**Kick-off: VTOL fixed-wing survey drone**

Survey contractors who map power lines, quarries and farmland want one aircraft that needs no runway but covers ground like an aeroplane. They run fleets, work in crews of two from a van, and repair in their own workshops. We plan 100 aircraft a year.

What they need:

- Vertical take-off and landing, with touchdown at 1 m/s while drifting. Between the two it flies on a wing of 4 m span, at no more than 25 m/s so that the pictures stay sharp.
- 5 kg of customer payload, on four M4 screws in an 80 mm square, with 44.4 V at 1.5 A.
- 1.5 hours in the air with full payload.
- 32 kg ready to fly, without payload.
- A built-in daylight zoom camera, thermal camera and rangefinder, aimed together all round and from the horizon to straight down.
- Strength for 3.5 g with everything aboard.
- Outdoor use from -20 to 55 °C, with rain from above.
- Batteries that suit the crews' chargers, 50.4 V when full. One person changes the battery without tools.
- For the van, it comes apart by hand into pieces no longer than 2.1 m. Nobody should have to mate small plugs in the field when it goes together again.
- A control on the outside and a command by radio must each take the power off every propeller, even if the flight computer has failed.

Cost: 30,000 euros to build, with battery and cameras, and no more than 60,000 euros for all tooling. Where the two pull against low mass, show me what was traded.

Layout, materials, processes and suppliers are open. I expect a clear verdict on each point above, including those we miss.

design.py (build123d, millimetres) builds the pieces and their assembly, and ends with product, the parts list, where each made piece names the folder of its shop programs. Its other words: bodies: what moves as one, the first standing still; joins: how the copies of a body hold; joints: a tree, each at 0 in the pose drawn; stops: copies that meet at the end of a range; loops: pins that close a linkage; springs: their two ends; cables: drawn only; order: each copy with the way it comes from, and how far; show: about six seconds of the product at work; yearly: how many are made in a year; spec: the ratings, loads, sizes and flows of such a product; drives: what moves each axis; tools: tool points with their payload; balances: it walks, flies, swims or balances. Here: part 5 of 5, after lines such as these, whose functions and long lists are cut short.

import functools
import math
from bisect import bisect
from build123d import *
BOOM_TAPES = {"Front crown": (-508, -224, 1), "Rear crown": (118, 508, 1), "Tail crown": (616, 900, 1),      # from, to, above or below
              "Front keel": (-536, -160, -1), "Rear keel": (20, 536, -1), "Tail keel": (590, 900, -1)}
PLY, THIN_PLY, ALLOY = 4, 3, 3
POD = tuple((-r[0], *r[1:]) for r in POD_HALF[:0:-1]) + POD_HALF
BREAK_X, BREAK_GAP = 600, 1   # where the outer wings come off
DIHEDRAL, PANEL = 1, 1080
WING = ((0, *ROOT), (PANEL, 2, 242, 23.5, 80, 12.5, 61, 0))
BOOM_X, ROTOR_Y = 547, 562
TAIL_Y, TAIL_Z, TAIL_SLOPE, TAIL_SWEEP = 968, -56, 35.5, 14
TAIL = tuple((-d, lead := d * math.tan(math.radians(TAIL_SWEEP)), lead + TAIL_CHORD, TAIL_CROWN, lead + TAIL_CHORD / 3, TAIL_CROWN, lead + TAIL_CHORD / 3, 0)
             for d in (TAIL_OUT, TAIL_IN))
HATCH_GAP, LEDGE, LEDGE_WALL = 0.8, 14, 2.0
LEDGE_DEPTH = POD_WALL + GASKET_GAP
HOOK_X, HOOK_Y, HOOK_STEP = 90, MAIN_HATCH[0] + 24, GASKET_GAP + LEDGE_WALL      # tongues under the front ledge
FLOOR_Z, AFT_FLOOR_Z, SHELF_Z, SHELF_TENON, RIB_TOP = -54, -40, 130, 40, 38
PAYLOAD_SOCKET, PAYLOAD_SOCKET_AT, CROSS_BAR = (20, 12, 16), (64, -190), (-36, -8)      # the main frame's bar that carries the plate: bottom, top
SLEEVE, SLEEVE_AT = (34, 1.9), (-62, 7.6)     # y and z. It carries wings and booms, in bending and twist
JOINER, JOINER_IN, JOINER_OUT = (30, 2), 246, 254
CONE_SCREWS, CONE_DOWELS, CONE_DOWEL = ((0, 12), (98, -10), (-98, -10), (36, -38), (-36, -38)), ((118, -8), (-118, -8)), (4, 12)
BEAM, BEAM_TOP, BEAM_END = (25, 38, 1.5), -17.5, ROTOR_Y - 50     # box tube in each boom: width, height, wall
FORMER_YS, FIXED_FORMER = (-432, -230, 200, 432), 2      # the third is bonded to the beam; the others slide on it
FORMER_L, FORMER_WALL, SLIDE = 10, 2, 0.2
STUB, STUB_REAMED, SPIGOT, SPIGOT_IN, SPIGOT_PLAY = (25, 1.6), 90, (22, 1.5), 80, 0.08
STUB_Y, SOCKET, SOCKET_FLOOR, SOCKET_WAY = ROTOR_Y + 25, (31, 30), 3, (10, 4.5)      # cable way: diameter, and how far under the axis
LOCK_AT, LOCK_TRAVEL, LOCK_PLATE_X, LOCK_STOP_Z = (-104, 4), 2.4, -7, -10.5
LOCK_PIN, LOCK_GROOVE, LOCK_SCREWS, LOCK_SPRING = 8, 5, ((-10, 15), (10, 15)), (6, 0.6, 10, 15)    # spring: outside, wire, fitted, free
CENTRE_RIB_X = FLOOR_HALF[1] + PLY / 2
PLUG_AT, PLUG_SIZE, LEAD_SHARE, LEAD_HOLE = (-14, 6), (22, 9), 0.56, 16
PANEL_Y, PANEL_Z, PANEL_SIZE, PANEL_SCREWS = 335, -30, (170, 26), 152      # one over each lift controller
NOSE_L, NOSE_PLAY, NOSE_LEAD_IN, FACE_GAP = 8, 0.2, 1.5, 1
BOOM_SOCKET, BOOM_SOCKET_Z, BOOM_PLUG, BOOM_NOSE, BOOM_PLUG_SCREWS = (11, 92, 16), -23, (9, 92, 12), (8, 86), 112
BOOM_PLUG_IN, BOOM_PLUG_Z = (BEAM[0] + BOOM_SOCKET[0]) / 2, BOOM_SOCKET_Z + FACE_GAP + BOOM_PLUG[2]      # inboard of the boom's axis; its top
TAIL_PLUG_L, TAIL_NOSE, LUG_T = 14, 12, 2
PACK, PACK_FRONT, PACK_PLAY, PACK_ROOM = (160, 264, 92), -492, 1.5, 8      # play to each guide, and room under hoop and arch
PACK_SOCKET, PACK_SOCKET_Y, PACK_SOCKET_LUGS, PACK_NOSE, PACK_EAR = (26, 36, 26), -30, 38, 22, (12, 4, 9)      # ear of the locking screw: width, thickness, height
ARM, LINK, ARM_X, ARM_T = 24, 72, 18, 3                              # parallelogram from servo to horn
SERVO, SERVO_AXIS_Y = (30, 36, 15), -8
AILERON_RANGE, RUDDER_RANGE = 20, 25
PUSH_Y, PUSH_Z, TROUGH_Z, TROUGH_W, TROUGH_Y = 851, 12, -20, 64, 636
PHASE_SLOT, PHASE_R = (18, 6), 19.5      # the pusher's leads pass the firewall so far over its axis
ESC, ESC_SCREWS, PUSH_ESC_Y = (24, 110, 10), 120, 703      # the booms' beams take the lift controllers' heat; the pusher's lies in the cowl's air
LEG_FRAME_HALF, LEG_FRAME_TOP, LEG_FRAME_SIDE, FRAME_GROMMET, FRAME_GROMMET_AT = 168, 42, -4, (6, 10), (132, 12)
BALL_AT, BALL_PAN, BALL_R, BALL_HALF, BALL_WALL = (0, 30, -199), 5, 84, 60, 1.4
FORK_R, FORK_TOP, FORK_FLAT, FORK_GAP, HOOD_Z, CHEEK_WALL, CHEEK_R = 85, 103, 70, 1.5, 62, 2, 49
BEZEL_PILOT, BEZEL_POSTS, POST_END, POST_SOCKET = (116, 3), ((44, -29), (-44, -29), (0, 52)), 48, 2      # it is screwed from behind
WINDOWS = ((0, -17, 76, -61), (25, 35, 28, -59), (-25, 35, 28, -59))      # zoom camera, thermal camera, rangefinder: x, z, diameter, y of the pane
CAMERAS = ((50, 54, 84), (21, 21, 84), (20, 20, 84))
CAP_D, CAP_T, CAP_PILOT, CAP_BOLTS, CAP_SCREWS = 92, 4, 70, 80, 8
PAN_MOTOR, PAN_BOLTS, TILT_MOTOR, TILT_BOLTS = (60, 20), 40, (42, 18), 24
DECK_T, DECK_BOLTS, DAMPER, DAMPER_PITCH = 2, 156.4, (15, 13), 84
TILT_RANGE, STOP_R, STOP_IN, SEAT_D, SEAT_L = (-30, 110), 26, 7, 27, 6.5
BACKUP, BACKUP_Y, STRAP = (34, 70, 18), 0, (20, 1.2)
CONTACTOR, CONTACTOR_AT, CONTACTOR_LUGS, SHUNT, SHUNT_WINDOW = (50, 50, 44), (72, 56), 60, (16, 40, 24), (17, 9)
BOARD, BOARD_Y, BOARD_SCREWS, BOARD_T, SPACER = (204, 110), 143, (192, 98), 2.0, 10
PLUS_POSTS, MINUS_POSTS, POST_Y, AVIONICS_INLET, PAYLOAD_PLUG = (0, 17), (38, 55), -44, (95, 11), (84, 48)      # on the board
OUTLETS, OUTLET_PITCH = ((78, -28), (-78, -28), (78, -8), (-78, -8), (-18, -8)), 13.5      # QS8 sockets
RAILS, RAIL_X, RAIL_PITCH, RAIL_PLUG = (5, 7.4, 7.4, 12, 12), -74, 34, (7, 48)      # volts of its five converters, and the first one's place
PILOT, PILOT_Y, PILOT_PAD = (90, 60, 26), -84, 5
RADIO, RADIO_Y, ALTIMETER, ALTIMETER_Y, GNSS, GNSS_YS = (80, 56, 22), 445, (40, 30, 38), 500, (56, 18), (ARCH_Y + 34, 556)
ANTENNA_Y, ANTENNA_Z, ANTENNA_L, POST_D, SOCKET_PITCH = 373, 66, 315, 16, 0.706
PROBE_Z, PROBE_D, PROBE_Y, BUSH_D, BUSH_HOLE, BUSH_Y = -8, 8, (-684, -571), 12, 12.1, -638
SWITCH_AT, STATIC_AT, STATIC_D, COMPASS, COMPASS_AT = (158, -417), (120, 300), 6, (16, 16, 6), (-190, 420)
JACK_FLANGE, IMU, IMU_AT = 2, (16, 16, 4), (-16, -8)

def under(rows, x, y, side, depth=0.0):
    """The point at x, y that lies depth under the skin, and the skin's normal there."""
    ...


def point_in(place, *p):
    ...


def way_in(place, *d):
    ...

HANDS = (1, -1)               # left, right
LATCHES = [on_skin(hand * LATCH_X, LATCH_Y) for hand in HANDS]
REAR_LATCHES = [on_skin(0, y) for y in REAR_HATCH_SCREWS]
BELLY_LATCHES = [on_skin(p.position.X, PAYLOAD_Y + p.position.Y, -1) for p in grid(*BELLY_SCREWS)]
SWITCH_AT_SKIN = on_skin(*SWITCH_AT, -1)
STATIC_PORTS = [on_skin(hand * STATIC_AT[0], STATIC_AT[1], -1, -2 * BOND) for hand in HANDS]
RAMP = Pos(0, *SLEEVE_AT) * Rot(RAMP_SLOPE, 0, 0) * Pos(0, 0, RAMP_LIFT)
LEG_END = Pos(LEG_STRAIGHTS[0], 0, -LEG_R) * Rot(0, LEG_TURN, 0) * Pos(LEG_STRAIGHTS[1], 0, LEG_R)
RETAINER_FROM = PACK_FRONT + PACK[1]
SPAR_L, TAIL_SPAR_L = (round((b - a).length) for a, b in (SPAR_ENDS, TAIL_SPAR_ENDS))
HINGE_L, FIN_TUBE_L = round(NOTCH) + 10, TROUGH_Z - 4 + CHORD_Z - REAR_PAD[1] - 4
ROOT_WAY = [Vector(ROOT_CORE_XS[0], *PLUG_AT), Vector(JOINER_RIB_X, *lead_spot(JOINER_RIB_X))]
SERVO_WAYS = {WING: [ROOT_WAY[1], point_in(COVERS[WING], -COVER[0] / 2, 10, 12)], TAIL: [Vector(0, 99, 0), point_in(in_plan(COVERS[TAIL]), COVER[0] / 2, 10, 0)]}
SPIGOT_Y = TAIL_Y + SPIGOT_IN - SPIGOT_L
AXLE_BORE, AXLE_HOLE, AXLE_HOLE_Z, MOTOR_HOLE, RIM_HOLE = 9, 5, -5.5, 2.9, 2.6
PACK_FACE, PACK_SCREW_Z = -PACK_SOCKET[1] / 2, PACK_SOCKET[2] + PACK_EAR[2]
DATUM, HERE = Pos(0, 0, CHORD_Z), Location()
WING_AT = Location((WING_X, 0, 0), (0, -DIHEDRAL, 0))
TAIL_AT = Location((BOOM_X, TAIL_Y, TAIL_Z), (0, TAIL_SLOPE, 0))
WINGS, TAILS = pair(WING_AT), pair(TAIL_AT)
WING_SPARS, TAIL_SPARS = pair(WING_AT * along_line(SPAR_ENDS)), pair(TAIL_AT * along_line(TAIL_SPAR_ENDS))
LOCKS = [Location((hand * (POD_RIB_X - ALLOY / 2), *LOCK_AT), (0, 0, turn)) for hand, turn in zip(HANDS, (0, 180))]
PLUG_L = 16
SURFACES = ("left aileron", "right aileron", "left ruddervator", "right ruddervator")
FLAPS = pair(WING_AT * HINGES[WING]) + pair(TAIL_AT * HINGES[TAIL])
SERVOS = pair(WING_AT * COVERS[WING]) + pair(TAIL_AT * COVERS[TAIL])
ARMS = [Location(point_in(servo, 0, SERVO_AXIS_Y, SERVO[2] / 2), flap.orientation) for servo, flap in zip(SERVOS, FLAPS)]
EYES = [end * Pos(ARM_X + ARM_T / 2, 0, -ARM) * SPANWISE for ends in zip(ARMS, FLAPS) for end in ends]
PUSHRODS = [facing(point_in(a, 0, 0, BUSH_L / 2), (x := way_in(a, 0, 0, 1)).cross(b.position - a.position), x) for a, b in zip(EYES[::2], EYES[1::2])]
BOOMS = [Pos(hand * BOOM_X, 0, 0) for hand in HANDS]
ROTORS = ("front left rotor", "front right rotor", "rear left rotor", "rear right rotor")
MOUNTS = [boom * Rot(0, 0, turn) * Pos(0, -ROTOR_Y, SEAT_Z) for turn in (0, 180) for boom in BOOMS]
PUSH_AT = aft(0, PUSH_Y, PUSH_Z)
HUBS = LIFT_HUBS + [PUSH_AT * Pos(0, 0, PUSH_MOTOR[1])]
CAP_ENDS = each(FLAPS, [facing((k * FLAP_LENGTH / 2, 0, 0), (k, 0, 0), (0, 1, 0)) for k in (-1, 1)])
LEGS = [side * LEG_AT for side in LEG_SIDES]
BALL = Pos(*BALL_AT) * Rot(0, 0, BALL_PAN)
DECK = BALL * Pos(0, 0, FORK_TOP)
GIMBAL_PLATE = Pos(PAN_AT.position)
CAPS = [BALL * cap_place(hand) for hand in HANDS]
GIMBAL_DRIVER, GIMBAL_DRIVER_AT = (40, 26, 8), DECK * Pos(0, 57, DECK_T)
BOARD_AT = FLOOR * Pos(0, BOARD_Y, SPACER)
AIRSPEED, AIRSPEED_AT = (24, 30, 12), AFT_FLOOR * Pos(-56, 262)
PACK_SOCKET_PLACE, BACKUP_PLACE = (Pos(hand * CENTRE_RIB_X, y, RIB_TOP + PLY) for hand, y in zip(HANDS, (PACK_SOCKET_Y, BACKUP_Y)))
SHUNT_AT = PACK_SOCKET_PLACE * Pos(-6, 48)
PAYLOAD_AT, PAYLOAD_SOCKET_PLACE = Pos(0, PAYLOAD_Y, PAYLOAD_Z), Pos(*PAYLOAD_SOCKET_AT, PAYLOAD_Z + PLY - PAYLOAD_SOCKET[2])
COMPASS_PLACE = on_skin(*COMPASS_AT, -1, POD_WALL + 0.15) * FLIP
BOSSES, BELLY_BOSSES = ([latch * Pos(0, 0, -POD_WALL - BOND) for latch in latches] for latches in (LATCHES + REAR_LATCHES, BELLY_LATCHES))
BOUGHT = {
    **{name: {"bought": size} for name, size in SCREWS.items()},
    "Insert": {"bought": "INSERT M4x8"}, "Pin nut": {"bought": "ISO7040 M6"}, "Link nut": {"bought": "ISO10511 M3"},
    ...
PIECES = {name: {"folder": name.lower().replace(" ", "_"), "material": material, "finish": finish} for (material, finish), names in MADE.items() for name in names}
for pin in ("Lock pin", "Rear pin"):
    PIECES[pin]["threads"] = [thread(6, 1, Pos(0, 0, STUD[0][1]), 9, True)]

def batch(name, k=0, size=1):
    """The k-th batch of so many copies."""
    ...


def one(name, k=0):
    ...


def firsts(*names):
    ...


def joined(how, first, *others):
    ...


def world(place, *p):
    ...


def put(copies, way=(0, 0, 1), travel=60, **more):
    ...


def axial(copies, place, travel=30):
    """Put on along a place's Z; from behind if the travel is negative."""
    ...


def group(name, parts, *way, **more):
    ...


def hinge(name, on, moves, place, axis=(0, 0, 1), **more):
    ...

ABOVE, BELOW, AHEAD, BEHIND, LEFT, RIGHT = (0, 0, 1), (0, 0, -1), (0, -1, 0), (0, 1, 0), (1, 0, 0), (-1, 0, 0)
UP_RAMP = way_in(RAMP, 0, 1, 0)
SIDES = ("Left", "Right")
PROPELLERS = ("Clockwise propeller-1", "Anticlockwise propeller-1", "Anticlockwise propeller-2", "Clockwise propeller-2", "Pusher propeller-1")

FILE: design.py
MOTORS = [(one("Lift motor stator", k), one("Lift motor bell", k)) for k in range(4)] + [("Pusher motor stator-1", "Pusher motor bell-1")]
SPINNERS = (*ROTORS, "pusher")
SHELLS = firsts("Lower pod shell", "Upper pod shell")
WING_RIBS = ("Root rib", "Root doubler", "Joiner doubler", "Joiner rib")
POD_TAPES, GUIDES, LEG_FRAMES = firsts("Left pod tape", "Right pod tape"), batch("Ramp guide", 0, 2), firsts("Front leg frame", "Rear leg frame")
MOUNT_COPIES = batch("Front motor mount", 0, 2) + batch("Rear motor mount", 0, 2)

bodies = {"airframe": []}
joints, loops, drives, springs, stops = [], [], [], [], []
for k, name in enumerate(SPINNERS):
    bodies[name] = [MOTORS[k][1], PROPELLERS[k], one("Hub washer", k), *batch("Propeller screw, thread lock", k, 4)]
    joints.append(hinge(name, "airframe", name, HUBS[k]))
    drives.append({"joint": name, "by": list(MOTORS[k]), **({"rated": 4.5, "peak": 8, "speed": 32400} if k < 4 else {"rated": 2, "peak": 4, "speed": 42000})})
for k, name in enumerate(SURFACES):
    throw = (AILERON_RANGE, RUDDER_RANGE)[k // 2]
    eye = [[one(piece, 2 * k + end) for piece in ("Link bush", "Link screw", "Link nut")] for end in (0, 1)]
    bodies[name + " arm"] = [one("Servo arm", k), *eye[0]]
    bodies[name + " pushrod"] = [one("Pushrod", k)]
    bodies[name] = [one("Control surface", k), one("Horn", k), *batch("Surface cap", k, 2), *batch("Hinge bush", k, 2), *eye[1]]
    joints += [hinge(name, "airframe", name + " arm", ARMS[k] * Pos(ARM_X, 0), (1, 0, 0), range=[-throw, throw]),
               hinge(name + " rod end", name + " arm", name + " pushrod", PUSHRODS[k], (1, 0, 0)),
               hinge(name + " hinge", "airframe", name, FLAPS[k], (1, 0, 0))]
    loops.append({"between": [name + " pushrod", name], "at": world(PUSHRODS[k], 0, LINK, 0), "axis": list(way_in(FLAPS[k], 1, 0, 0))})
    drives.append({"joint": name, "by": [one("Servo case", k), one("Servo arm", k)], "rated": 1, "peak": 2, "speed": 400})
for k, side in enumerate(SIDES):
    name = side.lower() + " wing lock"
    bodies[name] = [one("Lock slider", k), one("Lock button", k)]
    joints.append({**hinge(name, "airframe", name, LOCKS[k] * Pos(LOCK_PLATE_X, 0), range=[0, LOCK_TRAVEL]), "type": "slide"})
    springs.append({"copy": one("Lock spring", k), "from": ["airframe", world(LOCKS[k], LOCK_PLATE_X, 0, 10 + LOCK_SPRING[2])], "to": [name, world(LOCKS[k], LOCK_PLATE_X, 0, 10)]})
    stops += [{"joint": name, "at": at, "between": [one("Lock slider", k), one("Lock dowel", k)]} for at in (0, LOCK_TRAVEL)]
bodies["gimbal fork"] = (firsts("Pan motor rotor", "Slip ring rotor", "Fork deck", "Gimbal driver", "Gimbal fork", "Motor cap", "Axle cap", "Cable bush", "Tilt motor stator", "Tilt bearing inner ring")
                         + batch("Pan rotor screw, thread lock", 0, 4) + batch("Deck screw", 0, 4) + batch("Cap screw", 0, 2 * CAP_SCREWS) + batch("Cap dome", 0, 2) + batch("Tilt motor screw, thread lock", 0, 4))
CAMERA_COPIES, PANE_COPIES = firsts("Zoom camera", "Thermal camera", "Rangefinder"), firsts("Zoom window", "Thermal window", "Rangefinder window")
bodies["camera ball"] = (firsts("Tilt motor rotor", "Bearing sleeve", "Tilt bearing outer ring", "Tilt stop pin", "Rear ball shell", "Front ball shell", "Camera plate", "Inertial sensor") + CAMERA_COPIES + PANE_COPIES
                         + batch("Ball screw", 0, len(BEZEL_POSTS)) + batch("Camera plate screw", 0, 4) + batch("Camera screw, thread lock", 0, 6))
joints += [hinge("gimbal pan", "airframe", "gimbal fork", DECK), hinge("gimbal tilt", "gimbal fork", "camera ball", BALL, (1, 0, 0), range=list(TILT_RANGE))]
drives += [{"joint": "gimbal pan", "by": firsts("Pan motor stator", "Pan motor rotor"), "rated": 0.3, "peak": 0.6, "speed": 120},
           {"joint": "gimbal tilt", "by": firsts("Tilt motor stator", "Tilt motor rotor"), "rated": 0.12, "peak": 0.3, "speed": 120}]

# Bonds are toughened structural adhesive, and elastic on the cores. Tapes, gaskets, pads and small sensors stick by their own adhesive and are listed as glued
# The skins grow more than the tubes in the heat: each spar and joiner is bonded at its root only, and slides in ribs, cores, tip and apex.
# A boom's skin is bonded to its beam at one former only, and the leg beams slide in the pack hoop
POD_FRAMES = firsts("Nose frame", "Pack hoop", "Main frame", "Rear frame", "Tail frame") + batch("Pod rib", 0, 2)
joins = [*joined("glue", SHELLS[0], SHELLS[1], *POD_FRAMES, *POD_TAPES, *LEG_FRAMES, *firsts("Belly ledge", "Probe bush", "Compass"), *batch("Static port", 0, 2)),
         *joined("glue", SHELLS[1], *POD_FRAMES, *POD_TAPES, *batch("Boom rib", 0, 2), *batch("Boom fairing", 0, 2), *firsts("Antenna post", "Pack arch")),
         *(join for hatch in ("Main", "Rear") for join in (*joined("glue", f"{hatch} ledge tape-1", SHELLS[1], f"{hatch} ledge-1"), [f"{hatch} gasket-1", f"{hatch} ledge-1", "glue"])),
         *(join for rib in batch("Centre rib", 0, 2) for join in joined("glue", rib, SHELLS[0], *firsts("Centre sleeve", "Rear tube", "Floor", "Main frame", "Rear frame"))),
         *joined("glue", "Floor-1", *firsts("Main frame", "Rear frame", "Autopilot pad"), *batch("Board rest", 0, 2)), ["Side shelf-1", "Current sensor-1", "glue"],
         *(join for guide in GUIDES for join in joined("glue", guide, *firsts("Ramp", "Centre sleeve", "Rear tube", "Pack hoop", "Pack arch"), *LEG_FRAMES)),
         *joined("glue", "Pack stop-1", *firsts("Ramp", "Nose frame"), *batch("Pack buffer", 0, 2)),
         *(join for k, frame in enumerate(firsts("Pack hoop", "Pack arch")) for join in joined("glue", one("Pack shoe", k), frame, one("Shoe pad", k))),
         *joined("glue", "Payload plate-1", *firsts("Rear leg frame", "Main frame", "Payload socket")),
         *(join for k, plate in enumerate(firsts("Ramp", "Floor", "Side shelf", "Payload plate", "Payload plate")) for join in joined("press", plate, *batch("T-nut", k, 2))),
         *joined("glue", "Aft floor-1", *firsts("Rear frame", "Tail frame", "Antenna post", "Airspeed sensor"), "GNSS receiver-2"),
         *joined("glue", "Nose shelf-1", *firsts("Pack arch", "GNSS receiver")), *joined("glue", "Camera plate-1", "Inertial sensor-1"),
         *joined("glue", "Pitot probe-1", *firsts("Nose frame", "Probe bush")), *joined("glue", "Autopilot-1", "Autopilot pad-1"),
         *joined("glue", "Main hatch-1", *batch("Hatch tongue", 0, 2), *batch("Hatch side rib", 0, 2), "Hatch cross rib-1"), *joined("glue", "Firewall-1", "Firewall grommet-1"),
         *joined("weld", "Firewall-1", *batch("Gusset", 0, 2)),      # TIG fillets
         *joined("glue", "Speed controller-5", "Heat sink-1"),      # heat-conducting epoxy
         *joined("glue", "Main ledge-1", *batch("Latch boss", 0, 2)), *joined("glue", "Rear ledge-1", *batch("Latch boss", 1, 2)),
         # The knurled inserts are sunk in hot, and drawn plain
         *([one("Insert", k), one("Latch boss", k), "press"] for k in range(4)), *joined("press", "Tail cone-1", *batch("Insert", 1, 4)), *joined("press", "Belly ledge-1", *batch("Insert", 2, 4)),
         *joined("glue", "Tail cone-1", *SHELLS, *firsts("Tail frame", "Rear leg tube", "Rear leg"), *batch("Cone dowel", 0, 2)), *joined("glue", "Rear leg-1", "Rear leg tube-1", "Rear foot-1"),
         *joined("tie", "Battery strap-1", "Side shelf-2", "Backup battery-1"),
         *joined("glue", "Slip ring body-1", "Gimbal plate-1"), *joined("glue", "Fork deck-1", "Slip ring rotor-1", "Gimbal driver-1"),
         *joined("glue", "Front ball shell-1", *PANE_COPIES), *joined("glue", "Rear ball shell-1", *firsts("Bearing sleeve", "Tilt motor rotor", "Tilt stop pin")),
         *joined("press", "Bearing sleeve-1", "Tilt bearing outer ring-1"),
         *joined("press", "Axle cap-1", "Tilt bearing inner ring-1"), *joined("glue", "Axle cap-1", "Cable bush-1", "Cap dome-2"), *joined("glue", "Motor cap-1", "Cap dome-1")]
for k, side in enumerate(SIDES):
    my = lambda *names: [one(name, k) for name in names]
    wing, tail = (firsts(f"{side} lower {panel} skin", f"{side} upper {panel} skin") for panel in ("wing", "tail"))
    riblets, tail_riblets, root = my("Inner aileron riblet", "Outer aileron riblet"), batch("Tail riblet", k, 2), f"{side} tail root-1"
    halves, formers = my("Left boom half", "Right boom half"), batch("Boom former", k, len(FORMER_YS))
    joins += [join for tube_ in firsts("Centre sleeve", "Rear tube") for join in joined("glue", tube_, *my("Pod rib", "Boom rib"))]
    joins += [[*my("Boom rib"), "Main frame-1", "glue"], [*my("Pod rib", "Wing socket"), "glue"], [*my("Root rib", "Wing plug"), "glue"], [*my("Lock slider", "Lock button"), "glue"],
              [*my("Lock housing", "Lock dowel"), "glue"], [*my("Shoe", "Front leg"), "glue"], [*my("Shoe", "Foot pad"), "glue"],
              [*my("Tail stub", "Rear motor mount"), "glue"], [*my("Tail stub", "Tail clamp"), "clamp"], [*my("Tail stub", "Tail spigot"), "clamp"],
              [*my("Boom beam", "Boom socket"), "glue"], [*my("Tail stub", "Tail plug"), "glue"], [*my("Tail spigot", "Tail socket"), "glue"], [*my("Boom rib", "Rib bush"), "glue"],
              [*halves, "glue"], [*wing, "glue"], [*tail, "glue"], [wing[0], one("Servo frame", k), "glue"], [tail[0], one("Servo frame", k + 2), "glue"]]
    joins += joined("glue", *my("Boom end ring"), *halves) + joined("glue", *my("Plug carrier", "Boom rib"), "Centre sleeve-1") + joined("glue", *my("Side shelf", "Centre rib", "Ramp guide"))
    joins += [[*my("Ramp guide", "Guide pad"), "glue"]]
    joins += joined("glue", *my("Leg beam", "Centre rib"), *firsts("Main frame", "Pack arch"), *LEG_FRAMES, *batch("Beam pin", k, 2))
    joins += joined("glue", *my("Pod rib"), *batch("Root buffer", k, 2)) + [[*my("Root rib", "Root doubler"), "glue"], [*my("Joiner rib", "Joiner doubler"), "glue"]]
    joins += [join for name in BOOM_TAPES for join in joined("glue", one(f"{name} tape", k), *halves)]
    joins += [join for former in formers for join in joined("glue", former, *halves)] + [[formers[FIXED_FORMER], *my("Boom beam"), "glue"]]
    joins += [join for skin in wing for join in joined("glue", skin, *my(*WING_RIBS, "Wing false spar"), *riblets, *firsts(*(f"{side} {name}" for name in ("wing tip", "root core", "outer core", "wing tape"))))]
    joins += [join for skin in tail for join in joined("glue", skin, *my("Tail false spar", "Tail core", "Tail tape"), *tail_riblets, root, "Tail apex-1")]
    joins += joined("glue", *my("Wing spar", *WING_RIBS[:2])) + joined("glue", *my("Joiner tube", *WING_RIBS[:2]))
    joins += joined("glue", root, *my("Tail spar", "Tail spigot"))
    joins += joined("glue", one("Hinge rod", k), *riblets) + joined("glue", one("Hinge rod", k + 2), *tail_riblets)
joins += [join for k in range(4) for join in joined("glue", one("Control surface", k), one("Horn", k), *batch("Surface cap", k, 2))]
joins += [[one("Surface cap", k), one("Hinge bush", k), "glue"] for k in range(len(CAP_ENDS))]


# ---------------------------------------------------------------- order of assembly
def surface_steps(k, outward):
    """A control surface on its rod."""
    flap = FLAPS[k]
    parts = [put(one("Control surface", k)), axial(one("Horn", k), flap, -40)] + [axial(one(name, n), CAP_ENDS[n], 20) for n in (2 * k, 2 * k + 1) for name in ("Surface cap", "Hinge bush")]
    return [*group(SURFACES[k], parts, way_in(flap, 0, 1, 0), 90), put(one("Hinge rod", k), way_in(flap, outward, 0, 0), HINGE_L + 80)]


def servo_steps(k):
    """A servo on its cover, and its linkage."""
    servo, eye = SERVOS[k], EYES[2 * k]
    parts = [put(one("Servo cover", k)), axial([one("Servo case", k), one("Servo arm", k)], servo, 40), axial(batch("Servo screw, thread lock", k, 4), servo, -15)]
    return [*group(SURFACES[k] + " servo", parts, way_in(servo, 0, 0, -1), 40), axial(batch("Cover screw", k, 4), servo, -15), axial(batch("Link bush", k, 2), eye, 20),
            axial(one("Pushrod", k), eye, 20), axial(batch("Link screw", k, 2), eye, 25), axial(batch("Link nut", k, 2), eye, -15)]


def wing_steps(k):
    side, hand, spar = SIDES[k], HANDS[k], WING_SPARS[k]
    inboard = (-hand, 0, 0)
    frame = [put(one("Wing spar", k)), axial(one("Root rib", k), spar, -20), put([one("Lock pin", k), one("Rear pin", k), one("Wing plug", k)], inboard, 25),
             put([one("Pin nut", k), one("Pin nut", k + 2)], (hand, 0, 0), 15),
             *(axial(copy, spar, PANEL) for copy in (one("Root doubler", k), f"{side} root core-1", one("Joiner doubler", k), one("Joiner rib", k))),
             put(one("Grommet", k), (hand, 0, 0), 15), put(one("Joiner tube", k), inboard, JOINER_OUT + 20), axial(f"{side} outer core-1", spar, PANEL)]
    return [put(f"{side} lower wing skin-1"), put(f"{side} wing tape-1"), put(one("Servo frame", k)), *group(f"{side} wing frame", frame), put(one("Wing false spar", k)),
            axial([one("Inner aileron riblet", k), one("Outer aileron riblet", k)], WINGS[k]), *surface_steps(k, hand),
            axial(f"{side} wing tip-1", spar, 40), put(f"{side} upper wing skin-1"), *servo_steps(k)]


def tail_steps(k):
    side, panel, spar = SIDES[k], TAILS[k], TAIL_SPARS[k]
    return [put(f"{side} lower tail skin-1"), axial([one("Tail tape", k), one("Servo frame", k + 2)], panel), axial(one("Tail core", k), panel),
            axial(f"{side} tail root-1", spar, 40), axial(one("Tail spar", k), spar, -TAIL_SPAR_L), put(one("Tail spigot", k), AHEAD, 120),
            put(one("Tail socket", k), AHEAD, 25), axial(one("Tail false spar", k), panel), axial(batch("Tail riblet", k, 2), panel),
            *surface_steps(k + 2, -HANDS[k]), axial(f"{side} upper tail skin-1", panel), *servo_steps(k + 2)]


def boom_steps(k):
    ends = (k, k + 2)
    formers = batch("Boom former", k, len(FORMER_YS))
    return [put(one("Boom beam", k)), put(formers[:2], AHEAD, 300), put(formers[2:], BEHIND, 330), put(MOUNT_COPIES[k], AHEAD), put(MOUNT_COPIES[k + 2], BEHIND),
            put([screw_ for n in ends for screw_ in batch("Mount screw, thread lock", n, 2)], ABOVE, 20), put(one("Mount grommet", k), BEHIND),
            put(one("Tail stub", k), BEHIND), put(one("Tail plug", k), BEHIND, STUB_REAMED + 10), put(one("Boom end ring", k), BEHIND), put(one("Boom socket", k), (-HANDS[k], 0, 0), 20),
            *group(f"{SIDES[k]} boom's taped half", [put(one("Left boom half", k)), put([one(f"{name} tape", k) for name in BOOM_TAPES], RIGHT, 30)], LEFT, 80),
            put(one("Right boom half", k), RIGHT, 80), put([one("Speed controller", n) for n in ends], LEFT, 30),
            put([screw_ for n in ends for screw_ in batch("Controller screw", n, 2)], LEFT, 30), put(batch("Boom panel", k, 2), LEFT, 30),
            put(batch("Panel screw", k, 4), LEFT, 30), put(one("Tail clamp", k), BEHIND),
            *(put(list(MOTORS[n])) for n in ends), put([screw_ for n in ends for screw_ in batch("Lift motor screw, thread lock", n, 4)], BELOW, 60)]


def lock_steps(k):
    out = (HANDS[k], 0, 0)
    parts = [put(one("Lock housing", k)), put(one("Lock spring", k), BELOW, 40), put(one("Lock slider", k), BELOW, 40), put(one("Lock dowel", k), out, 20), put(one("Lock button", k), BELOW, 10)]
    return [put(one("Plug carrier", k), out, 80), put(one("Boom rib", k), out, 70), put(one("Rib bush", k), out, 20), put(one("Pod rib", k), out, 20), *group(f"{SIDES[k]} lock", parts, (-HANDS[k], 0, 0), 20),
            put(batch("Lock screw", k, 2), out, 20), put([one("Wing socket", k), *batch("Root buffer", k, 2)], out, 25)]


BALL_AHEAD, BALL_BEHIND, BALL_LEFT, BALL_RIGHT = (way_in(BALL, *way) for way in (AHEAD, BEHIND, LEFT, RIGHT))
ball_steps = [put("Rear ball shell-1"),
              *group("cameras", [put("Camera plate-1"), put(CAMERA_COPIES, BALL_AHEAD, 20), put(batch("Camera screw, thread lock", 0, 6) + ["Inertial sensor-1"], BALL_BEHIND, 15)], BALL_AHEAD, 110),
              put(batch("Camera plate screw", 0, 4), BALL_AHEAD, 110), *group("ball front", [put("Front ball shell-1"), put(PANE_COPIES, BALL_AHEAD, 20)], BALL_AHEAD, 115),
              put(batch("Ball screw", 0, len(BEZEL_POSTS)), BALL_BEHIND, 40), put("Bearing sleeve-1", BALL_RIGHT, 15), put(firsts("Tilt bearing inner ring", "Tilt bearing outer ring"), BALL_RIGHT, 15)]
pan_steps = [put("Fork deck-1"), put(firsts("Pan motor stator", "Pan motor rotor")), put(batch("Pan rotor screw, thread lock", 0, 4), BELOW, 15), put("Gimbal driver-1"),
             *group("damped plate", [put("Gimbal plate-1"), put(batch("Gimbal damper", 0, 4)), put(batch("Damper screw, thread lock", 0, 4), BELOW, 15)]),
             put(batch("Pan stator screw, thread lock", 0, 4), ABOVE, 20), put(firsts("Slip ring body", "Slip ring rotor"), ABOVE, 40)]
gimbal_steps = [put("Gimbal fork-1"), *group("ball", ball_steps, BELOW, 180), put("Tilt stop pin-1", BALL_RIGHT, 40),
                *group("axle", [put("Axle cap-1"), put("Cable bush-1", ABOVE, 10)], BALL_RIGHT, 40),
                *group("tilt drive", [put("Motor cap-1"), put(firsts("Tilt motor stator", "Tilt motor rotor"), BALL_RIGHT, 20), put(batch("Tilt motor screw, thread lock", 0, 4), BALL_LEFT, 15)], BALL_LEFT, 40),
                *(axial(copies, cap, 15) for k, cap in enumerate(CAPS) for copies in (batch("Cap screw", k, CAP_SCREWS), one("Cap dome", k))),
                *group("pan drive", pan_steps), put(batch("Deck screw", 0, 4), ABOVE, 50)]
leg_bay_steps = [put("Front leg frame-1"), put(batch("Leg block", 0, 2), BEHIND), put("Rear leg frame-1", BEHIND),
                 put(batch("Leg frame screw, thread lock", 0, 4) + batch("Frame grommet", 0, 2), AHEAD, 20), put(batch("Leg frame screw, thread lock", 1, 4) + batch("Frame grommet", 1, 2), BEHIND, 20)]
shoe_steps = [[axial(one("Pack shoe", k), HERE, -20), axial(one("Shoe pad", k), RAMP, -10)] for k in (0, 1)]
bay_steps = [*group("payload plate", [put("Payload plate-1"), put([f"T-nut-{n}" for n in range(7, 11)] + ["Payload socket-1"], ABOVE, 20)], AHEAD, 20), *group("leg bay", leg_bay_steps, AHEAD, 20),
             *group("ramp", [put("Ramp-1"), axial(batch("T-nut", 0, 2), RAMP, -10), put(GUIDES[0], LEFT, 20), put(GUIDES[1], RIGHT, 20),
                             put("Guide pad-1", RIGHT, 10), put("Guide pad-2", LEFT, 10)], UP_RAMP, 760),
             *group("hoop", [put("Pack hoop-1"), *shoe_steps[0]], -UP_RAMP, 120), put(batch("Leg beam", 0, 2), AHEAD, 450),
             put(batch("Beam pin", 0, 2), LEFT, 30), put(batch("Beam pin", 1, 2), RIGHT, 30),
             *group("arch", [put("Pack arch-1"), *shoe_steps[1], put("Nose shelf-1", BEHIND, 20), put("GNSS receiver-1")], ABOVE, 60),
             *group("pack stop", [put("Pack stop-1"), put(batch("Pack buffer", 0, 2), UP_RAMP, 10)], ABOVE, 30), put("Nose frame-1", AHEAD, 40),
             *group("socket shelf", [put("Side shelf-1"), put(batch("T-nut", 2, 2), BELOW, 10), put("Current sensor-1")], ABOVE, 40), put("Side shelf-2", ABOVE, 40)]
frame_steps = [put("Floor-1"), put(batch("Spacer", 0, 4)), put(batch("Spacer screw, thread lock", 0, 4) + batch("T-nut", 1, 2), BELOW, 15), put("Centre rib-1", LEFT, 20), put("Centre rib-2", RIGHT, 20),
               put("Main frame-1", AHEAD, 400), put(["Autopilot pad-1", *batch("Board rest", 0, 2)]), put("Autopilot-1"), *bay_steps, put("Rear frame-1", BEHIND),
               *group("aft floor", [put("Aft floor-1"), put(batch("Spacer", 1, 4)), put(batch("Spacer screw, thread lock", 1, 4), BELOW, 15), put(["GNSS receiver-2", "Airspeed sensor-1"]),
                                    *group("cone", [put("Tail cone-1"), put(batch("Cone dowel", 0, 2), AHEAD, 15), put("Tail frame-1", AHEAD, 15), put(batch("Cone screw", 0, len(CONE_SCREWS)), AHEAD, 20)], BEHIND, 20)], BEHIND, 20),
               put(firsts("Centre sleeve", "Rear tube"), LEFT, 750), *lock_steps(0), *lock_steps(1)]
HOOK_TIP, HOOK_SLIDE = (under(POD, HOOK_X, HOOK_Y - 16 + y, 1, LEDGE_DEPTH + LEDGE_WALL)[0] for y in (0, 11))
order = [
    put("Lower pod shell-1"), axial("Arming switch-1", SWITCH_AT_SKIN, 40), axial("Switch nut-1", SWITCH_AT_SKIN, -30),
    put(POD_TAPES + ["Compass-1"]), *(axial(one("Static port", k), STATIC_PORTS[k], 20) for k in (0, 1)),
    *group("belly ledge", [put("Belly ledge-1"), *(axial(copy, boss, 15) for copy, boss in zip(batch("Insert", 2, 4), BELLY_BOSSES))], ABOVE, 150),
    *group("frame", frame_steps, ABOVE, 300), put("Probe bush-1", AHEAD, 40), put("Pitot probe-1", AHEAD, 200),
    *group("upper shell", [put("Upper pod shell-1"), put(firsts("Main ledge tape", "Rear ledge tape"), BELOW, 200), put(firsts("Main ledge", "Rear ledge"), BELOW, 200),
                           *(step for k in range(4) for step in group(f"latch boss {k + 1}", [put(one("Latch boss", k)), axial(one("Insert", k), BOSSES[k], 15)],
                                                                      way_in(BOSSES[k], 0, 0, -1), 20)),
                           put(firsts("Main gasket", "Rear gasket"))], ABOVE, 250), put(batch("Boom fairing", 0, 2)),
    put("Antenna post-1", ABOVE, 120), put(firsts("Radio", "Altimeter"), ABOVE, 120), put(batch("Radio screw, thread lock", 0, 2) + batch("Altimeter screw, thread lock", 0, 2), ABOVE, 120),
    *(step for k in (0, 1) for step in (put(one("Front leg", k), way_in(LEGS[k], 1, 0, 0), 90), axial(batch("Leg bolt, thread lock", k, 2), LEGS[k], -130),
                                        put(one("Shoe", k), way_in(LEGS[k] * LEG_END, 1, 0, 0), 30), put(one("Foot pad", k), BELOW, 10))),
    put("Rear leg tube-1", BELOW), put("Rear leg-1", BELOW, 300), put("Rear foot-1", BELOW, 10), put(batch("Insert", 1, 4)),
    *group("pusher drive", [put("Firewall-1"), put(batch("Gusset", 0, 2), AHEAD, 70), put("Firewall grommet-1", AHEAD, 10), put(list(MOTORS[4]), BEHIND), put(batch("Pusher screw, thread lock", 0, 4), AHEAD, 20)], ABOVE, 80),
    put(batch("Firewall screw, thread lock", 0, 4), ABOVE, 80), put("Speed controller-5", ABOVE, 80), put(batch("Controller screw", 4, 2), ABOVE, 80), put("Heat sink-1", ABOVE, 80),
    put("Cowl-1", ABOVE, 120), put(batch("Cowl screw", 0, 2), LEFT, 20), put(batch("Cowl screw", 1, 2), RIGHT, 20), put("Antenna jack-1", ABOVE, 30), put("Antenna-1", ABOVE, 20),
    *group("gimbal", gimbal_steps, BELOW, 100), put(batch("Damper screw, thread lock", 1, 4), ABOVE, 220),
    {"put": ["Contactor-1"], "path": [[0, 0, 1.8], [-CONTACTOR_AT[0], 0, 0], [0, 8, 0], [0, 0, 14], [0, 20, 0], [0, 0, 200]]}, put("Pack socket-1", ABOVE, 120),
    put(batch("Contactor screw, thread lock", 0, 2) + batch("Socket screw, thread lock", 0, 2), ABOVE, 220),
    put("Power board-1", ABOVE, 220), put(batch("Board screw, thread lock", 0, 4), ABOVE, 220), put(batch("Boom plug", 0, 2), BELOW, 40), put(batch("Boom plug screw", 0, 4), BELOW, 30),
    *(step for k in (0, 1) for step in (*group(f"{SIDES[k]} boom", boom_steps(k), BELOW, 70), put(batch("Boom screw, thread lock", k, 4), BELOW, 70))),
    *group("tail", [put("Tail apex-1"), *(step for k in (0, 1) for step in group(f"{SIDES[k]} tail panel", tail_steps(k), way_in(TAIL_SPARS[k], 0, 0, 1), 40))], BEHIND, 120),
    put(batch("Safety screw", 0, 2), BELOW, 20), put(batch("Clamp lever", 0, 2), ABOVE, 40),
    *(step for k in (0, 1) for step in group(f"{SIDES[k]} wing", wing_steps(k), (HANDS[k], 0, 0), JOINER_IN + 20,
                                             aside={copy: [0, 0, LOCK_TRAVEL] for copy in bodies[SIDES[k].lower() + " wing lock"]})),
    put("Backup battery-1", ABOVE, 120), {"put": ["Battery strap-1"], "in_place": "tied"},
    {"put": ["Battery pack-1"], "path": [list(UP_RAMP * 480), [0, 0, 200]]},
    {"put": ["Retainer-1"], "path": [list(UP_RAMP * 30), list(way_in(RAMP, 0, 0, 60)), list(UP_RAMP * 200), [0, 0, 100]]}, axial(batch("Retainer screw", 0, 2), RAMP, 30),

    {"put": ["Pack plug-1"], "path": [[0, -NOSE_L - 1, 0], [0, 0, 120]]}, {"put": ["Pack plug screw-1"], "path": [[0, -12, 0], [0, 0, 100]]},
    put("Belly hatch-1", BELOW), *(axial(one("Hatch screw", k + 2), latch, 20) for k, latch in enumerate(BELLY_LATCHES)),
    {"group": "main hatch", "steps": [put("Main hatch-1"), put(batch("Hatch tongue", 0, 2) + batch("Hatch side rib", 0, 2), BELOW, 40), put("Hatch cross rib-1", BELOW, 40)]},
    {"put": ["@main hatch"], "turn": {"at": world(Pos(HOOK_TIP)), "axis": [1, 0, 0], "angle": 1}, "path": [list(HOOK_SLIDE - HOOK_TIP), [0, 0, 60]]},
    put("Rear hatch-1"), *(axial(one(name, k), places[k], 20) for name, places in (("Lever screw", LATCHES), ("Hatch screw", REAR_LATCHES)) for k in (0, 1)),
    *(axial(copies, hub) for k, hub in enumerate(HUBS) for copies in (PROPELLERS[k], one("Hub washer", k), batch("Propeller screw, thread lock", k, 4))),
]


# ---------------------------------------------------------------- cables
RED, DARK, WHITE = "red rubber", "black rubber", "white rubber"
PLUS, MINUS, SIGNAL, TWIN, SERVO_LEAD = (RED,), (DARK,), (WHITE,), (RED, DARK), (RED, DARK, WHITE)
AWG_8, AWG_10, AWG_12, AWG_16 = 6.5, 5.2, 4.2, 3      # over their silicone


def lead(d, cores, *corners, body="airframe"):
    """Cores side by side, d wide in all."""
    corners = [Vector(corner) for corner in corners]
    ways = [(b - a).normalized() for a, b in zip(corners, corners[1:])]
    side = ways[0].cross(ways[1]).normalized()
    through = [(corners[0], ways[0], side)]
    for corner, before, after in zip(corners[1:], ways, ways[1:]):
        turn = before.get_angle(after)
        reach = max(3.05 * d * math.tan(math.radians(turn) / 2), d)
        through.append((corner - before * reach, before, side))
        side = side.rotate(Axis((0, 0, 0), before.cross(after)), turn) if turn > 0.1 else side
        through.append((corner + after * reach, after, side))
    through.append((corners[-1], ways[-1], side))
    core = round(d / len(cores), 1)
    return [{"d": core, "finish": finish, "through": [[body, world(Pos(point + side * core * (k - (len(cores) - 1) / 2))), list(way)] for point, way, side in through]}
            for k, finish in enumerate(cores)]


def on_board(x, y, z=BOARD_T):
    return point_in(BOARD_AT, x, y, z)


def rail_plug(k, z=BOARD_T):
    return on_board(RAIL_X + k * RAIL_PITCH + RAIL_PLUG[0], RAIL_PLUG[1], z)


def side_leads(k):
    """The leads of one side: two lift drives, an aileron and a ruddervator. Those of the boom end at its connector."""
    hand = HANDS[k]
    run = lambda d, cores, *corners: lead(d, cores, *((hand * x, y, z) for x, y, z in corners))
    in_boom = lambda d, cores, *corners: lead(d, cores, *(point_in(BOOMS[k], *corner) for corner in corners))
    flank, wall, esc_top = BOOM_PLUG_IN, PILOT[0] / 2, PANEL_Z + ESC[0] / 2
    gap, inboard = BOOM_X - flank, -hand * flank
    leads = []
    for end, outlet, lanes in ((-1, OUTLETS[0], (-86, -92, -98)), (1, OUTLETS[2], (-36.5, -31, -26))):
        inlet, outer = end * (PANEL_Y - ESC[1] / 2), end * (PANEL_Y + ESC[1] / 2)
        for n, (y, d, cores) in enumerate(zip(lanes, (AWG_10, AWG_10, 2), (PLUS, MINUS, SIGNAL))):
            x, high, z, u = outlet[0] + (n - 0.5) * OUTLET_PITCH, (-12, -6.6, -2.6)[n], (-36, -30.6, -26.4)[n], inboard - hand * 1.4
            lane, over, low = 133 + 4 * end, 18 - 5.6 * n, -31 - 5.6 * n      # over the centre rib, and on under the wing's tubes
            start = ([on_board(x, outlet[1]), (x, BOARD_Y + outlet[1], over), (lane, BOARD_Y + outlet[1], over), (lane, 44, low), (lane, y, low)] if n < 2
                     else [(wall, PILOT_Y + 18 * end, -43), (wall + 9, PILOT_Y + 18 * end, -43), (wall + 18, PILOT_Y + 18 * end, -30), (104, y - 10 * (end < 0), -26), (124, y - 10 * (end < 0), -24)])
            leads.append(run(d, cores, *start, (215, y, 7), (gap, y, 7), (gap, y, BOOM_PLUG_Z)))
            leads.append(in_boom(d, cores, (u, SLEEVE_AT[0] + end * BOOM_SOCKET[1] / 2, z), (u, end * 168, z), (inboard, end * 222, high), (6, end * 256, high),
                                 (flank, inlet + end * 7 * n, high + 3), (flank, inlet + end * (14 + 8 * n), esc_top)))
        for n, d in enumerate((AWG_12, AWG_12, AWG_12, 2)):
            side, x = (1, -1)[n % 2], 4.5 * (n // 2)
            leads.append(in_boom(d, MINUS if n < 3 else SIGNAL, (flank, outer - end * (22 + 7 * n), esc_top), (flank - 3, outer - end * (6 + 7 * n), -9), *((side * u, end * y, z) for u, y, z in (
                (6 + x, 430, -10), (16 + x, 470, -13), (17 + x, 508, -28.4), (17 + x, ROTOR_Y - math.sqrt(28 ** 2 - (17 + x) ** 2), -28.4)))))
    wing_servo, tail_servo = (point_in(SERVOS[n], -SERVO[0] / 2 * way, 10, 11) for n, way in ((0, 1), (2, -1)))
    beside, over_former = -hand * (BEAM[0] / 2 + 2), BEAM_TOP + FORMER_WALL + 2
    return leads + [
        run(3.6, SERVO_LEAD, (wall, PILOT_Y + 24, -43), (wall + 10, PILOT_Y + 24, -43), (68, -52, -27), (100, -16, -23), (126, -16, -23), (215, -21, 9.5), (BREAK_X - PLUG_L, -21, 9.5)),
        run(3.6, SERVO_LEAD, (BREAK_X + PLUG_L, *PLUG_AT), *(point_in(WING_AT, *p) for p in (ROOT_WAY[0] + Vector(6, 0, 0), *SERVO_WAYS[WING])), wing_servo),
        run(3.6, SERVO_LEAD, (wall, PILOT_Y + 10, -43), (wall + 10, PILOT_Y + 10, -43), (68, -66, -27), (100, -38, -24), (126, -38, -24), (215, -42, 7), (gap, -42, 7), (gap, -42, BOOM_PLUG_Z)),
        in_boom(3.6, SERVO_LEAD, (beside, SLEEVE_AT[0] + BOOM_SOCKET[1] / 2, -30), (beside, 40, -30), (beside, 120, over_former), (-8, 165, over_former), (-8, 208, over_former),
                (-8, 224, BEAM_TOP + 1.3), (-8, 290, BEAM_TOP + 1.3), (-8, 410, over_former), (-flank, 440, over_former), (-flank, 495, -37.5), (-flank, 522, -57),
                (0, 562, TAIL_Z - SOCKET_WAY[1]), (0, 600, TAIL_Z - SOCKET_WAY[1]), (0, SPIGOT_Y - FACE_GAP - TAIL_PLUG_L, TAIL_Z)),
        run(3.6, SERVO_LEAD, (BOOM_X, SPIGOT_Y + PLUG_L, TAIL_Z - 2), (BOOM_X, TAIL_Y + 30, TAIL_Z - 2), *(point_in(TAIL_AT, *p) for p in SERVO_WAYS[TAIL]), tail_servo)]


def in_gimbal(d, body, *corners):
    return lead(d, TWIN, *(point_in(Pos(BALL_AT) if body == "airframe" else BALL, *corner) for corner in corners), body=body)


PILOT_BACK, PILOT_FRONT = PILOT_Y + PILOT[1] / 2, PILOT_Y - PILOT[1] / 2
RING_TOP, DRIVER_Z, CHEEK_X = point_in(GIMBAL_PLATE, 0, 0, ALLOY + 2).Z, FORK_TOP + DECK_T + 4, FORK_FLAT + AXLE_HOLE_Z
AFT_RUN = lambda x, lane: ((x, 220, -8), (lane, 400, -2), (lane, 530, -2), (x, 580, -8), (x, 610, -8))      # over the radio, past the altimeter
OVER_BOARD = lambda x: ((x, 90, -5), (x, 170, -5))      # between the posts' and outlets' leads
RADIO_FRONT, RADIO_Z = RADIO_Y - RADIO[1] / 2, AFT_FLOOR_Z + SPACER + RADIO[2] / 2
CONTACTOR_TOP, SOCKET_BACK = FLOOR_Z + CONTACTOR[2], PACK_SOCKET_Y - PACK_FACE
LEG_BAY_RUN = lambda hand: [(hand * FRAME_GROMMET_AT[0], y, FRAME_GROMMET_AT[1]) for y in (-372, -260)] + [(hand * 146, -150, 2), (hand * 146, -122, -2), (hand * 121, -96, -13)]      # through the grommets
TO_PILOT = lambda hand, y: [(hand * 91, y, 50), (hand * 91, y, -36), (hand * 60, y, -43), (hand * PILOT[0] / 2, y, -43)]      # down between a guide and a leg beam


def pack_lead(d, cores, x, z):
    """One of the pack's own leads, x and z from the middle of the bundle. They lie beside the ramp, and come out with the pack."""
    middle = RIB_TOP + PLY + PACK_SOCKET[2] / 2
    return lead(d, cores, *(point_in(RAMP, 65 + x, RETAINER_FROM + y, 50 + z) for y in (0, 50)), *((CENTRE_RIB_X + x, y, middle + z) for y in (-140, PACK_SOCKET_Y + PACK_FACE - PACK_SOCKET[1])))


def battery_leads(k):
    """One of the two parallel sets. Plus goes through the current sensor and the contactor; minus runs beside it."""
    plus, minus, z, y = CENTRE_RIB_X - 6, CENTRE_RIB_X + 6, RIB_TOP + PLY + 8 + 8 * k, 64 + 9 * k
    to_post = lambda post, high: [(post, BOARD_Y + POST_Y, high), on_board(post, POST_Y, BOARD_T + 10)]
    return [pack_lead(AWG_8, PLUS, -6, 8 * k - 5), pack_lead(AWG_8, MINUS, 6, 8 * k - 5),
            lead(AWG_8, PLUS, (plus, SOCKET_BACK, z), (plus, y, z), (90, y, CONTACTOR_TOP + 14), (90, y, CONTACTOR_TOP)),
            lead(AWG_8, PLUS, (56, y, CONTACTOR_TOP), (56, y, 13), *to_post(PLUS_POSTS[k], 13)),
            lead(AWG_8, MINUS, (minus, SOCKET_BACK, z), (minus, 58 + 4 * k, z), (100, 88 + 11 * k, 23 + 7 * k), *to_post(MINUS_POSTS[1 - k], 23 + 7 * k))]


leads = [
    *battery_leads(0), *battery_leads(1), *side_leads(0), *side_leads(1),
    # The avionics' own feed; and from an outlet of its own the contactor's coil, through the arming switch and the radio's stop relay
    pack_lead(AWG_16, PLUS, 0, 9), pack_lead(2, TWIN, 0, -1),
    lead(AWG_16, PLUS, (CENTRE_RIB_X + 11, SOCKET_BACK, 64), (CENTRE_RIB_X + 11, 70, 64), on_board(*AVIONICS_INLET, 70), on_board(*AVIONICS_INLET, BOARD_T + 7)),
    lead(2, TWIN, (CENTRE_RIB_X + 11, SOCKET_BACK, 46), (CENTRE_RIB_X + 11, 50, 46), (CENTRE_RIB_X + 11, 58, -18), (CONTACTOR_AT[0] + CONTACTOR[0] / 2, 64, -18)),
    lead(2, TWIN, *(point_in(SWITCH_AT_SKIN, 0, 0, -depth) for depth in (26, 38)), *LEG_BAY_RUN(1), (121, 44, -18), (CONTACTOR_AT[0] + CONTACTOR[0] / 2, 44, -18)),
    lead(2, TWIN, (CONTACTOR_AT[0] - CONTACTOR[0] / 2, 42, -18), (30, 42, -18), (-42, 90, 0), (-38, 230, -4), (-24, 300, RADIO_Z), (-24, RADIO_FRONT, RADIO_Z)),
    *(lead(AWG_10, cores, *(on_board(OUTLETS[4][0] + k * OUTLET_PITCH / 2, OUTLETS[4][1], z) for z in (BOARD_T, 48)), *AFT_RUN(18 + 3 * k, 30 + 3 * k),
           (6.5 + 2.7 * k, 634, -13), (6.5 + 2.7 * k, PUSH_ESC_Y - ESC[1] / 2, -14)) for cores, k in ((PLUS, 1), (MINUS, -1))),
    lead(3, TWIN, on_board(*PAYLOAD_PLUG), on_board(*PAYLOAD_PLUG, 26), (106, 150, -30), (106, 40, -30), (106, 10, -48), (92, -112, -48), (72, -118, 0),
         *(point_in(PAYLOAD_SOCKET_PLACE, 5, 0, PAYLOAD_SOCKET[2] + z) for z in (16, 0))),
    lead(2, SIGNAL, (34, PILOT_FRONT, -43), (34, -124, -43), (34, -124, -2), *(point_in(PAYLOAD_SOCKET_PLACE, -5, 0, PAYLOAD_SOCKET[2] + z) for z in (16, 0))),
    lead(2, SIGNAL, (-20, PILOT_BACK, -43), (-20, -30, -43), (-20, 10, -12), *OVER_BOARD(-35), *AFT_RUN(-16, -31), (-9, PUSH_ESC_Y - ESC[1] / 2, -14)),
    *(lead(d, MINUS if d > 2 else SIGNAL, (x, PUSH_ESC_Y + ESC[1] / 2, -12.5), (x, 768, -12.5), (x, PUSH_Y - 28, PUSH_Z + PHASE_R), (x, PUSH_Y, PUSH_Z + PHASE_R))
      for x, d in ((-5.6, 3.5), (-1.9, 3.5), (1.9, 3.5), (5.6, 2))),
    *(lead(4, TWIN, rail_plug(k), rail_plug(k, 30), (x, 90, -14), (x, 0, -14), (x, -30, -43), (x, PILOT_BACK, -43)) for k, x in enumerate((-10, -4, 4))),
    lead(3, TWIN, rail_plug(3), rail_plug(3, 26), (26, 260, RADIO_Z), (26, RADIO_FRONT, RADIO_Z)),
    lead(3, TWIN, rail_plug(4), rail_plug(4, 26), (28, 110, -20), (28, 70, -20), (5, BALL_AT[1] + 5, -20), (5, BALL_AT[1] + 5, RING_TOP)),
    lead(3, SIGNAL, (12, PILOT_BACK, -43), (12, -20, -43), (5, BALL_AT[1] - 5, -43), (5, BALL_AT[1] - 5, RING_TOP)),
    lead(3, SIGNAL, (20, PILOT_BACK, -43), (20, -30, -43), (20, 10, -12), *OVER_BOARD(27), (12, 230, -12), (18, 270, RADIO_Z), (18, RADIO_FRONT, RADIO_Z)),
    lead(3, SIGNAL, (-5, BALL_AT[1] + 5, RING_TOP), (-5, BALL_AT[1] + 5, -8), *OVER_BOARD(8.5), (-8, 230, -10), (-16, 270, RADIO_Z), (-16, RADIO_FRONT, RADIO_Z)),      # video
    lead(3, MINUS, (36, RADIO_FRONT, RADIO_Z), (36, ANTENNA_Y, RADIO_Z), (36, ANTENNA_Y, -60), (0, ANTENNA_Y, -60), (0, ANTENNA_Y, ANTENNA_Z - 18)),
    lead(2, TWIN, (-26, PILOT_BACK, -43), (-26, -30, -43), (-26, 10, -12), *OVER_BOARD(-39), (-26, 220, -12), (-27, 400, -2), (-27, ALTIMETER_Y - 8, -2), (-ALTIMETER[0] / 2, ALTIMETER_Y - 8, -2)),
    lead(2, TWIN, (-32, PILOT_BACK, -43), (-32, -30, -43), (-32, 10, -12), *OVER_BOARD(-43), *AFT_RUN(-32, -35)[:3], (-42, GNSS_YS[1], -35), (-GNSS[0] / 2, GNSS_YS[1], -35)),
    lead(2, TWIN, point_in(SHUNT_AT, -SHUNT[0] / 2, 0, 12), (91, SHUNT_AT.position.Y, 54), *TO_PILOT(1, -90)),
    lead(3, TWIN, *(point_in(BACKUP_PLACE, 0, -BACKUP[1] / 2 - y, 8) for y in (0, 20)), *TO_PILOT(-1, -90)),
    lead(3, TWIN, *(point_in(BACKUP_PLACE, 0, BACKUP[1] / 2 + y, 8) for y in (0, 30)), (-100, 120, 28), (-70, 236, 14), (-32, 340, RADIO_Z), (-32, RADIO_FRONT, RADIO_Z)),
    lead(2, TWIN, (-36, PILOT_BACK, -40), (-36, -30, -40), (-40, 10, -14), *OVER_BOARD(-50), (-56, 220, -14), (-56, 232, -26), point_in(AIRSPEED_AT, 0, -AIRSPEED[1] / 2, 10)),
    lead(2, TWIN, (-43, PILOT_BACK, -40), (-43, -30, -40), (-48, 10, -12), *OVER_BOARD(-56), (-96, 220, -10), (-120, 270, -10), point_in(COMPASS_PLACE, 0, 0, 18), point_in(COMPASS_PLACE, 0, 0, COMPASS[2])),
    lead(2, TWIN, *((x, GNSS_YS[0], SHELF_Z + 5) for x in (-GNSS[0] / 2, -56)), (-98, -230, 92), (-100, -134, 70), *TO_PILOT(-1, -110)),
    # Hoses: total pressure from the probe, static pressure from both flanks
    lead(3, ("clear rubber",), (-PROBE_D / 2, -596, PROBE_Z), (-16, -596, PROBE_Z), (-9, -590, -52), (-9, -460, -52), (-110, -404, -36), *LEG_BAY_RUN(-1), (-121, 190, -10), (-64, 222, -6), (-64, 256, -6),
         point_in(AIRSPEED_AT, -8, -6, AIRSPEED[2])),
    *(lead(3, ("clear rubber",), point_in(port, 0, 0, -14), point_in(port, 0, 0, -52), (-56 + 16 * hand, 280, -8 + 12 * (hand > 0)), point_in(AIRSPEED_AT, 4 * hand, 8, AIRSPEED[2])) for port, hand in zip(STATIC_PORTS, HANDS)),
    in_gimbal(2, "camera ball", (IMU_AT[0] - IMU[0] / 2, 34, -5), (-43, 34, -5), (-43, 20, -5), (-36, 4, -5), (-CAMERAS[0][0] / 2, 4, -5)),
    in_gimbal(2, "airframe", *((0, y, FORK_TOP + z) for y, z in ((-PAN_MOTOR[0] / 2, 19), (-42, 19), (-42, 34), (-5, 34), (-5, 27)))),
    in_gimbal(2, "gimbal fork", (0, 0, FORK_TOP), (0, 0, FORK_TOP - 9), (50, 8, FORK_TOP - 9), (50, 8, DRIVER_Z), (40, 52, DRIVER_Z), (GIMBAL_DRIVER[0] / 2, 52, DRIVER_Z)),
    in_gimbal(2, "gimbal fork", (GIMBAL_DRIVER[0] / 2, 60, DRIVER_Z), (50, 58, DRIVER_Z), (CHEEK_X, 0, DRIVER_Z), (CHEEK_X, 0, TILT_MOTOR[0] / 2)),
    in_gimbal(2, "gimbal fork", (-GIMBAL_DRIVER[0] / 2, 60, DRIVER_Z), (-50, 58, DRIVER_Z), (-CHEEK_X, 0, DRIVER_Z), (-CHEEK_X, 0, 0), (-52, 0, 0)),
    *(in_gimbal(2, "camera ball", (-CAMERAS[0][0] / 2, y, -4), (-40, y, -4), (-40, y, 14), (x, y, 14), (x, y, z - size[1] / 2)) for (x, z, *_), size, y in zip(WINDOWS[1:], CAMERAS[1:], (12, 20))),
]
for core in leads[-3]:      # it twists in the hollow axle
    end = Vector(core["through"][-1][1]) + BALL_LEFT * (52 - CAMERAS[0][0] / 2)
    core["through"].append(["camera ball", list(end), list(BALL_LEFT)])
cables = [core for cores in leads for core in cores]

SPIN = (-1, 1, 1, -1)         # clockwise and anticlockwise rotors, seen from above


def turns(lift, push):
    return {**{name: way * 360 * lift for name, way in zip(ROTORS, SPIN)}, "pusher": -360 * push}


def controls(roll, pitch):
    return dict(zip(SURFACES, (roll * AILERON_RANGE, -roll * AILERON_RANGE, pitch * RUDDER_RANGE, pitch * RUDDER_RANGE)))


product = {
    "name": "VTOL fixed-wing survey drone",
    "yearly": 100,
    "pieces": {**PIECES, **BOUGHT},
    "bodies": bodies,
    "joins": joins,
    "joints": joints,
    "loops": loops,
    "stops": stops,
    "springs": springs,
    "drives": drives,
    "tools": [{"on": "Payload plate-1", "at": world(PAYLOAD_AT), "payload_kg": 5}],
    "balances": True,
    # Supply rails
    #   Drive bus, 44.4 V (50.4 V full), 152 A in a hover with full payload and 360 A for seconds: the 12S pack with its 300 A fuse, through its plug, the socket,
    #     the current sensor and the contactor to the power board's 250 A posts, two 8 AWG leads to each pole, tied together. All of it lies under the main hatch.
    #   43 A to a front rotor, 33 A to a rear one, 50 A to the pusher (each 100 A for seconds): five 110 A QS8 outlets, each behind an 80 A fuse,
    #     10 AWG through the booms' 120 A contacts to the speed controllers; three phases and an encoder lead from each to its motor.
    #     The encoders park the lift propellers along the booms, and the pusher level for landing.
    #   Avionics feed, 44.4 V 3.3 A: from the pack's 15 A outlet, ahead of its main fuse and the contactor, by one 16 AWG lead to a post of its own. It returns by the
    #     main minus leads, so no thin lead lies in parallel with them. Each converter and the inlet's capacitor has a 3 A fuse, a fifth of the outlet's.
    #   5 V 5 A: first converter, to the autopilot, which feeds both GNSS receivers, the compass, the airspeed sensor, the altimeter and the current sensor.
    #   7.4 V 5 A, twice: second and third converter, to the autopilot's left and right servo rail; a three-core lead to each 2.2 A servo.
    #   12 V 5 A: fourth converter, to the radio alone.
    #   12 V 2 A: fifth converter, through a 2 A fuse and the slip ring to the gimbal driver, which feeds the pan and tilt motors, the cameras and their inertial sensor.
    #   44.4 V 1.5 A: from the avionics feed, through a 2 A fuse, to the payload's socket; a data lead joins that to the autopilot.
    #   7.4 V back-up: the 2S battery, by one fused outlet to the autopilot's second input, which then feeds autopilot and servos, and by another to the radio's.
    #   Coil, 44.4 V 0.05 A: from the pack's own 2 A coil outlet, which feeds nothing else, through the arming switch and the radio's stop relay. Either takes the
    #     voltage off all five drives without the autopilot, and the pack is changed with the drives dead. The relay latches: it stays shut if the radio fails.
    # The autopilot commands each controller by its own signal lead. The cameras' video goes back through the slip ring to the radio.
    # Leads of many cores are drawn as one or two, and the plugs and ring lugs at their ends are left out
    "cables": cables,
    "order": order,
    "show": [{"move": {**turns(4, 0), "gimbal tilt": 30}, "seconds": 1.5, "steady": True},
             {"move": {**turns(8, 4), **controls(0, -1), "gimbal tilt": 90}, "seconds": 1.5, "steady": True},
             {"move": {**turns(8, 8), **controls(1, 0.5), "gimbal pan": 120, "gimbal tilt": 45}, "seconds": 1.2, "steady": True},
             {"move": {**turns(8, 12), **controls(-1, 1), "gimbal pan": 240, "gimbal tilt": 10}, "seconds": 1.2, "steady": True},
             {"move": {**turns(11, 14), **controls(0, 0), "gimbal pan": 360, "gimbal tilt": 0}, "seconds": 1.2, "steady": True}],
    # Loads: full thrust of the left rotors (the right ones are alike) and of the pusher, payload and pack at 3.5 g, and a landing at 1 m/s with drift on the left leg.
    "spec": {"grams": 32000, "size": [4000, None, None], "volts": 50.4, "use": "outdoor", "celsius": [-20, 55],
             "loads": [*({"on": copy, "newtons": 180, "way": list(ABOVE), "at": world(mount)} for copy, mount in zip(MOUNT_COPIES[::2], MOUNTS[::2])),
                       {"on": "Firewall-1", "newtons": 106, "way": list(AHEAD), "at": world(PUSH_AT)},
                       {"on": "Payload plate-1", "newtons": 172, "way": list(BELOW), "at": world(PAYLOAD_AT)},
                       {"on": "Front leg-1", "newtons": 730, "way": list(Vector(0, 1, 2).normalized()), "at": world(LEGS[0] * LEG_END)},
                       {"on": "Ramp-1", "newtons": 302, "way": list(BELOW), "at": world(RAMP, 0, PACK_FRONT + PACK[1] / 2, 0)}]},
}
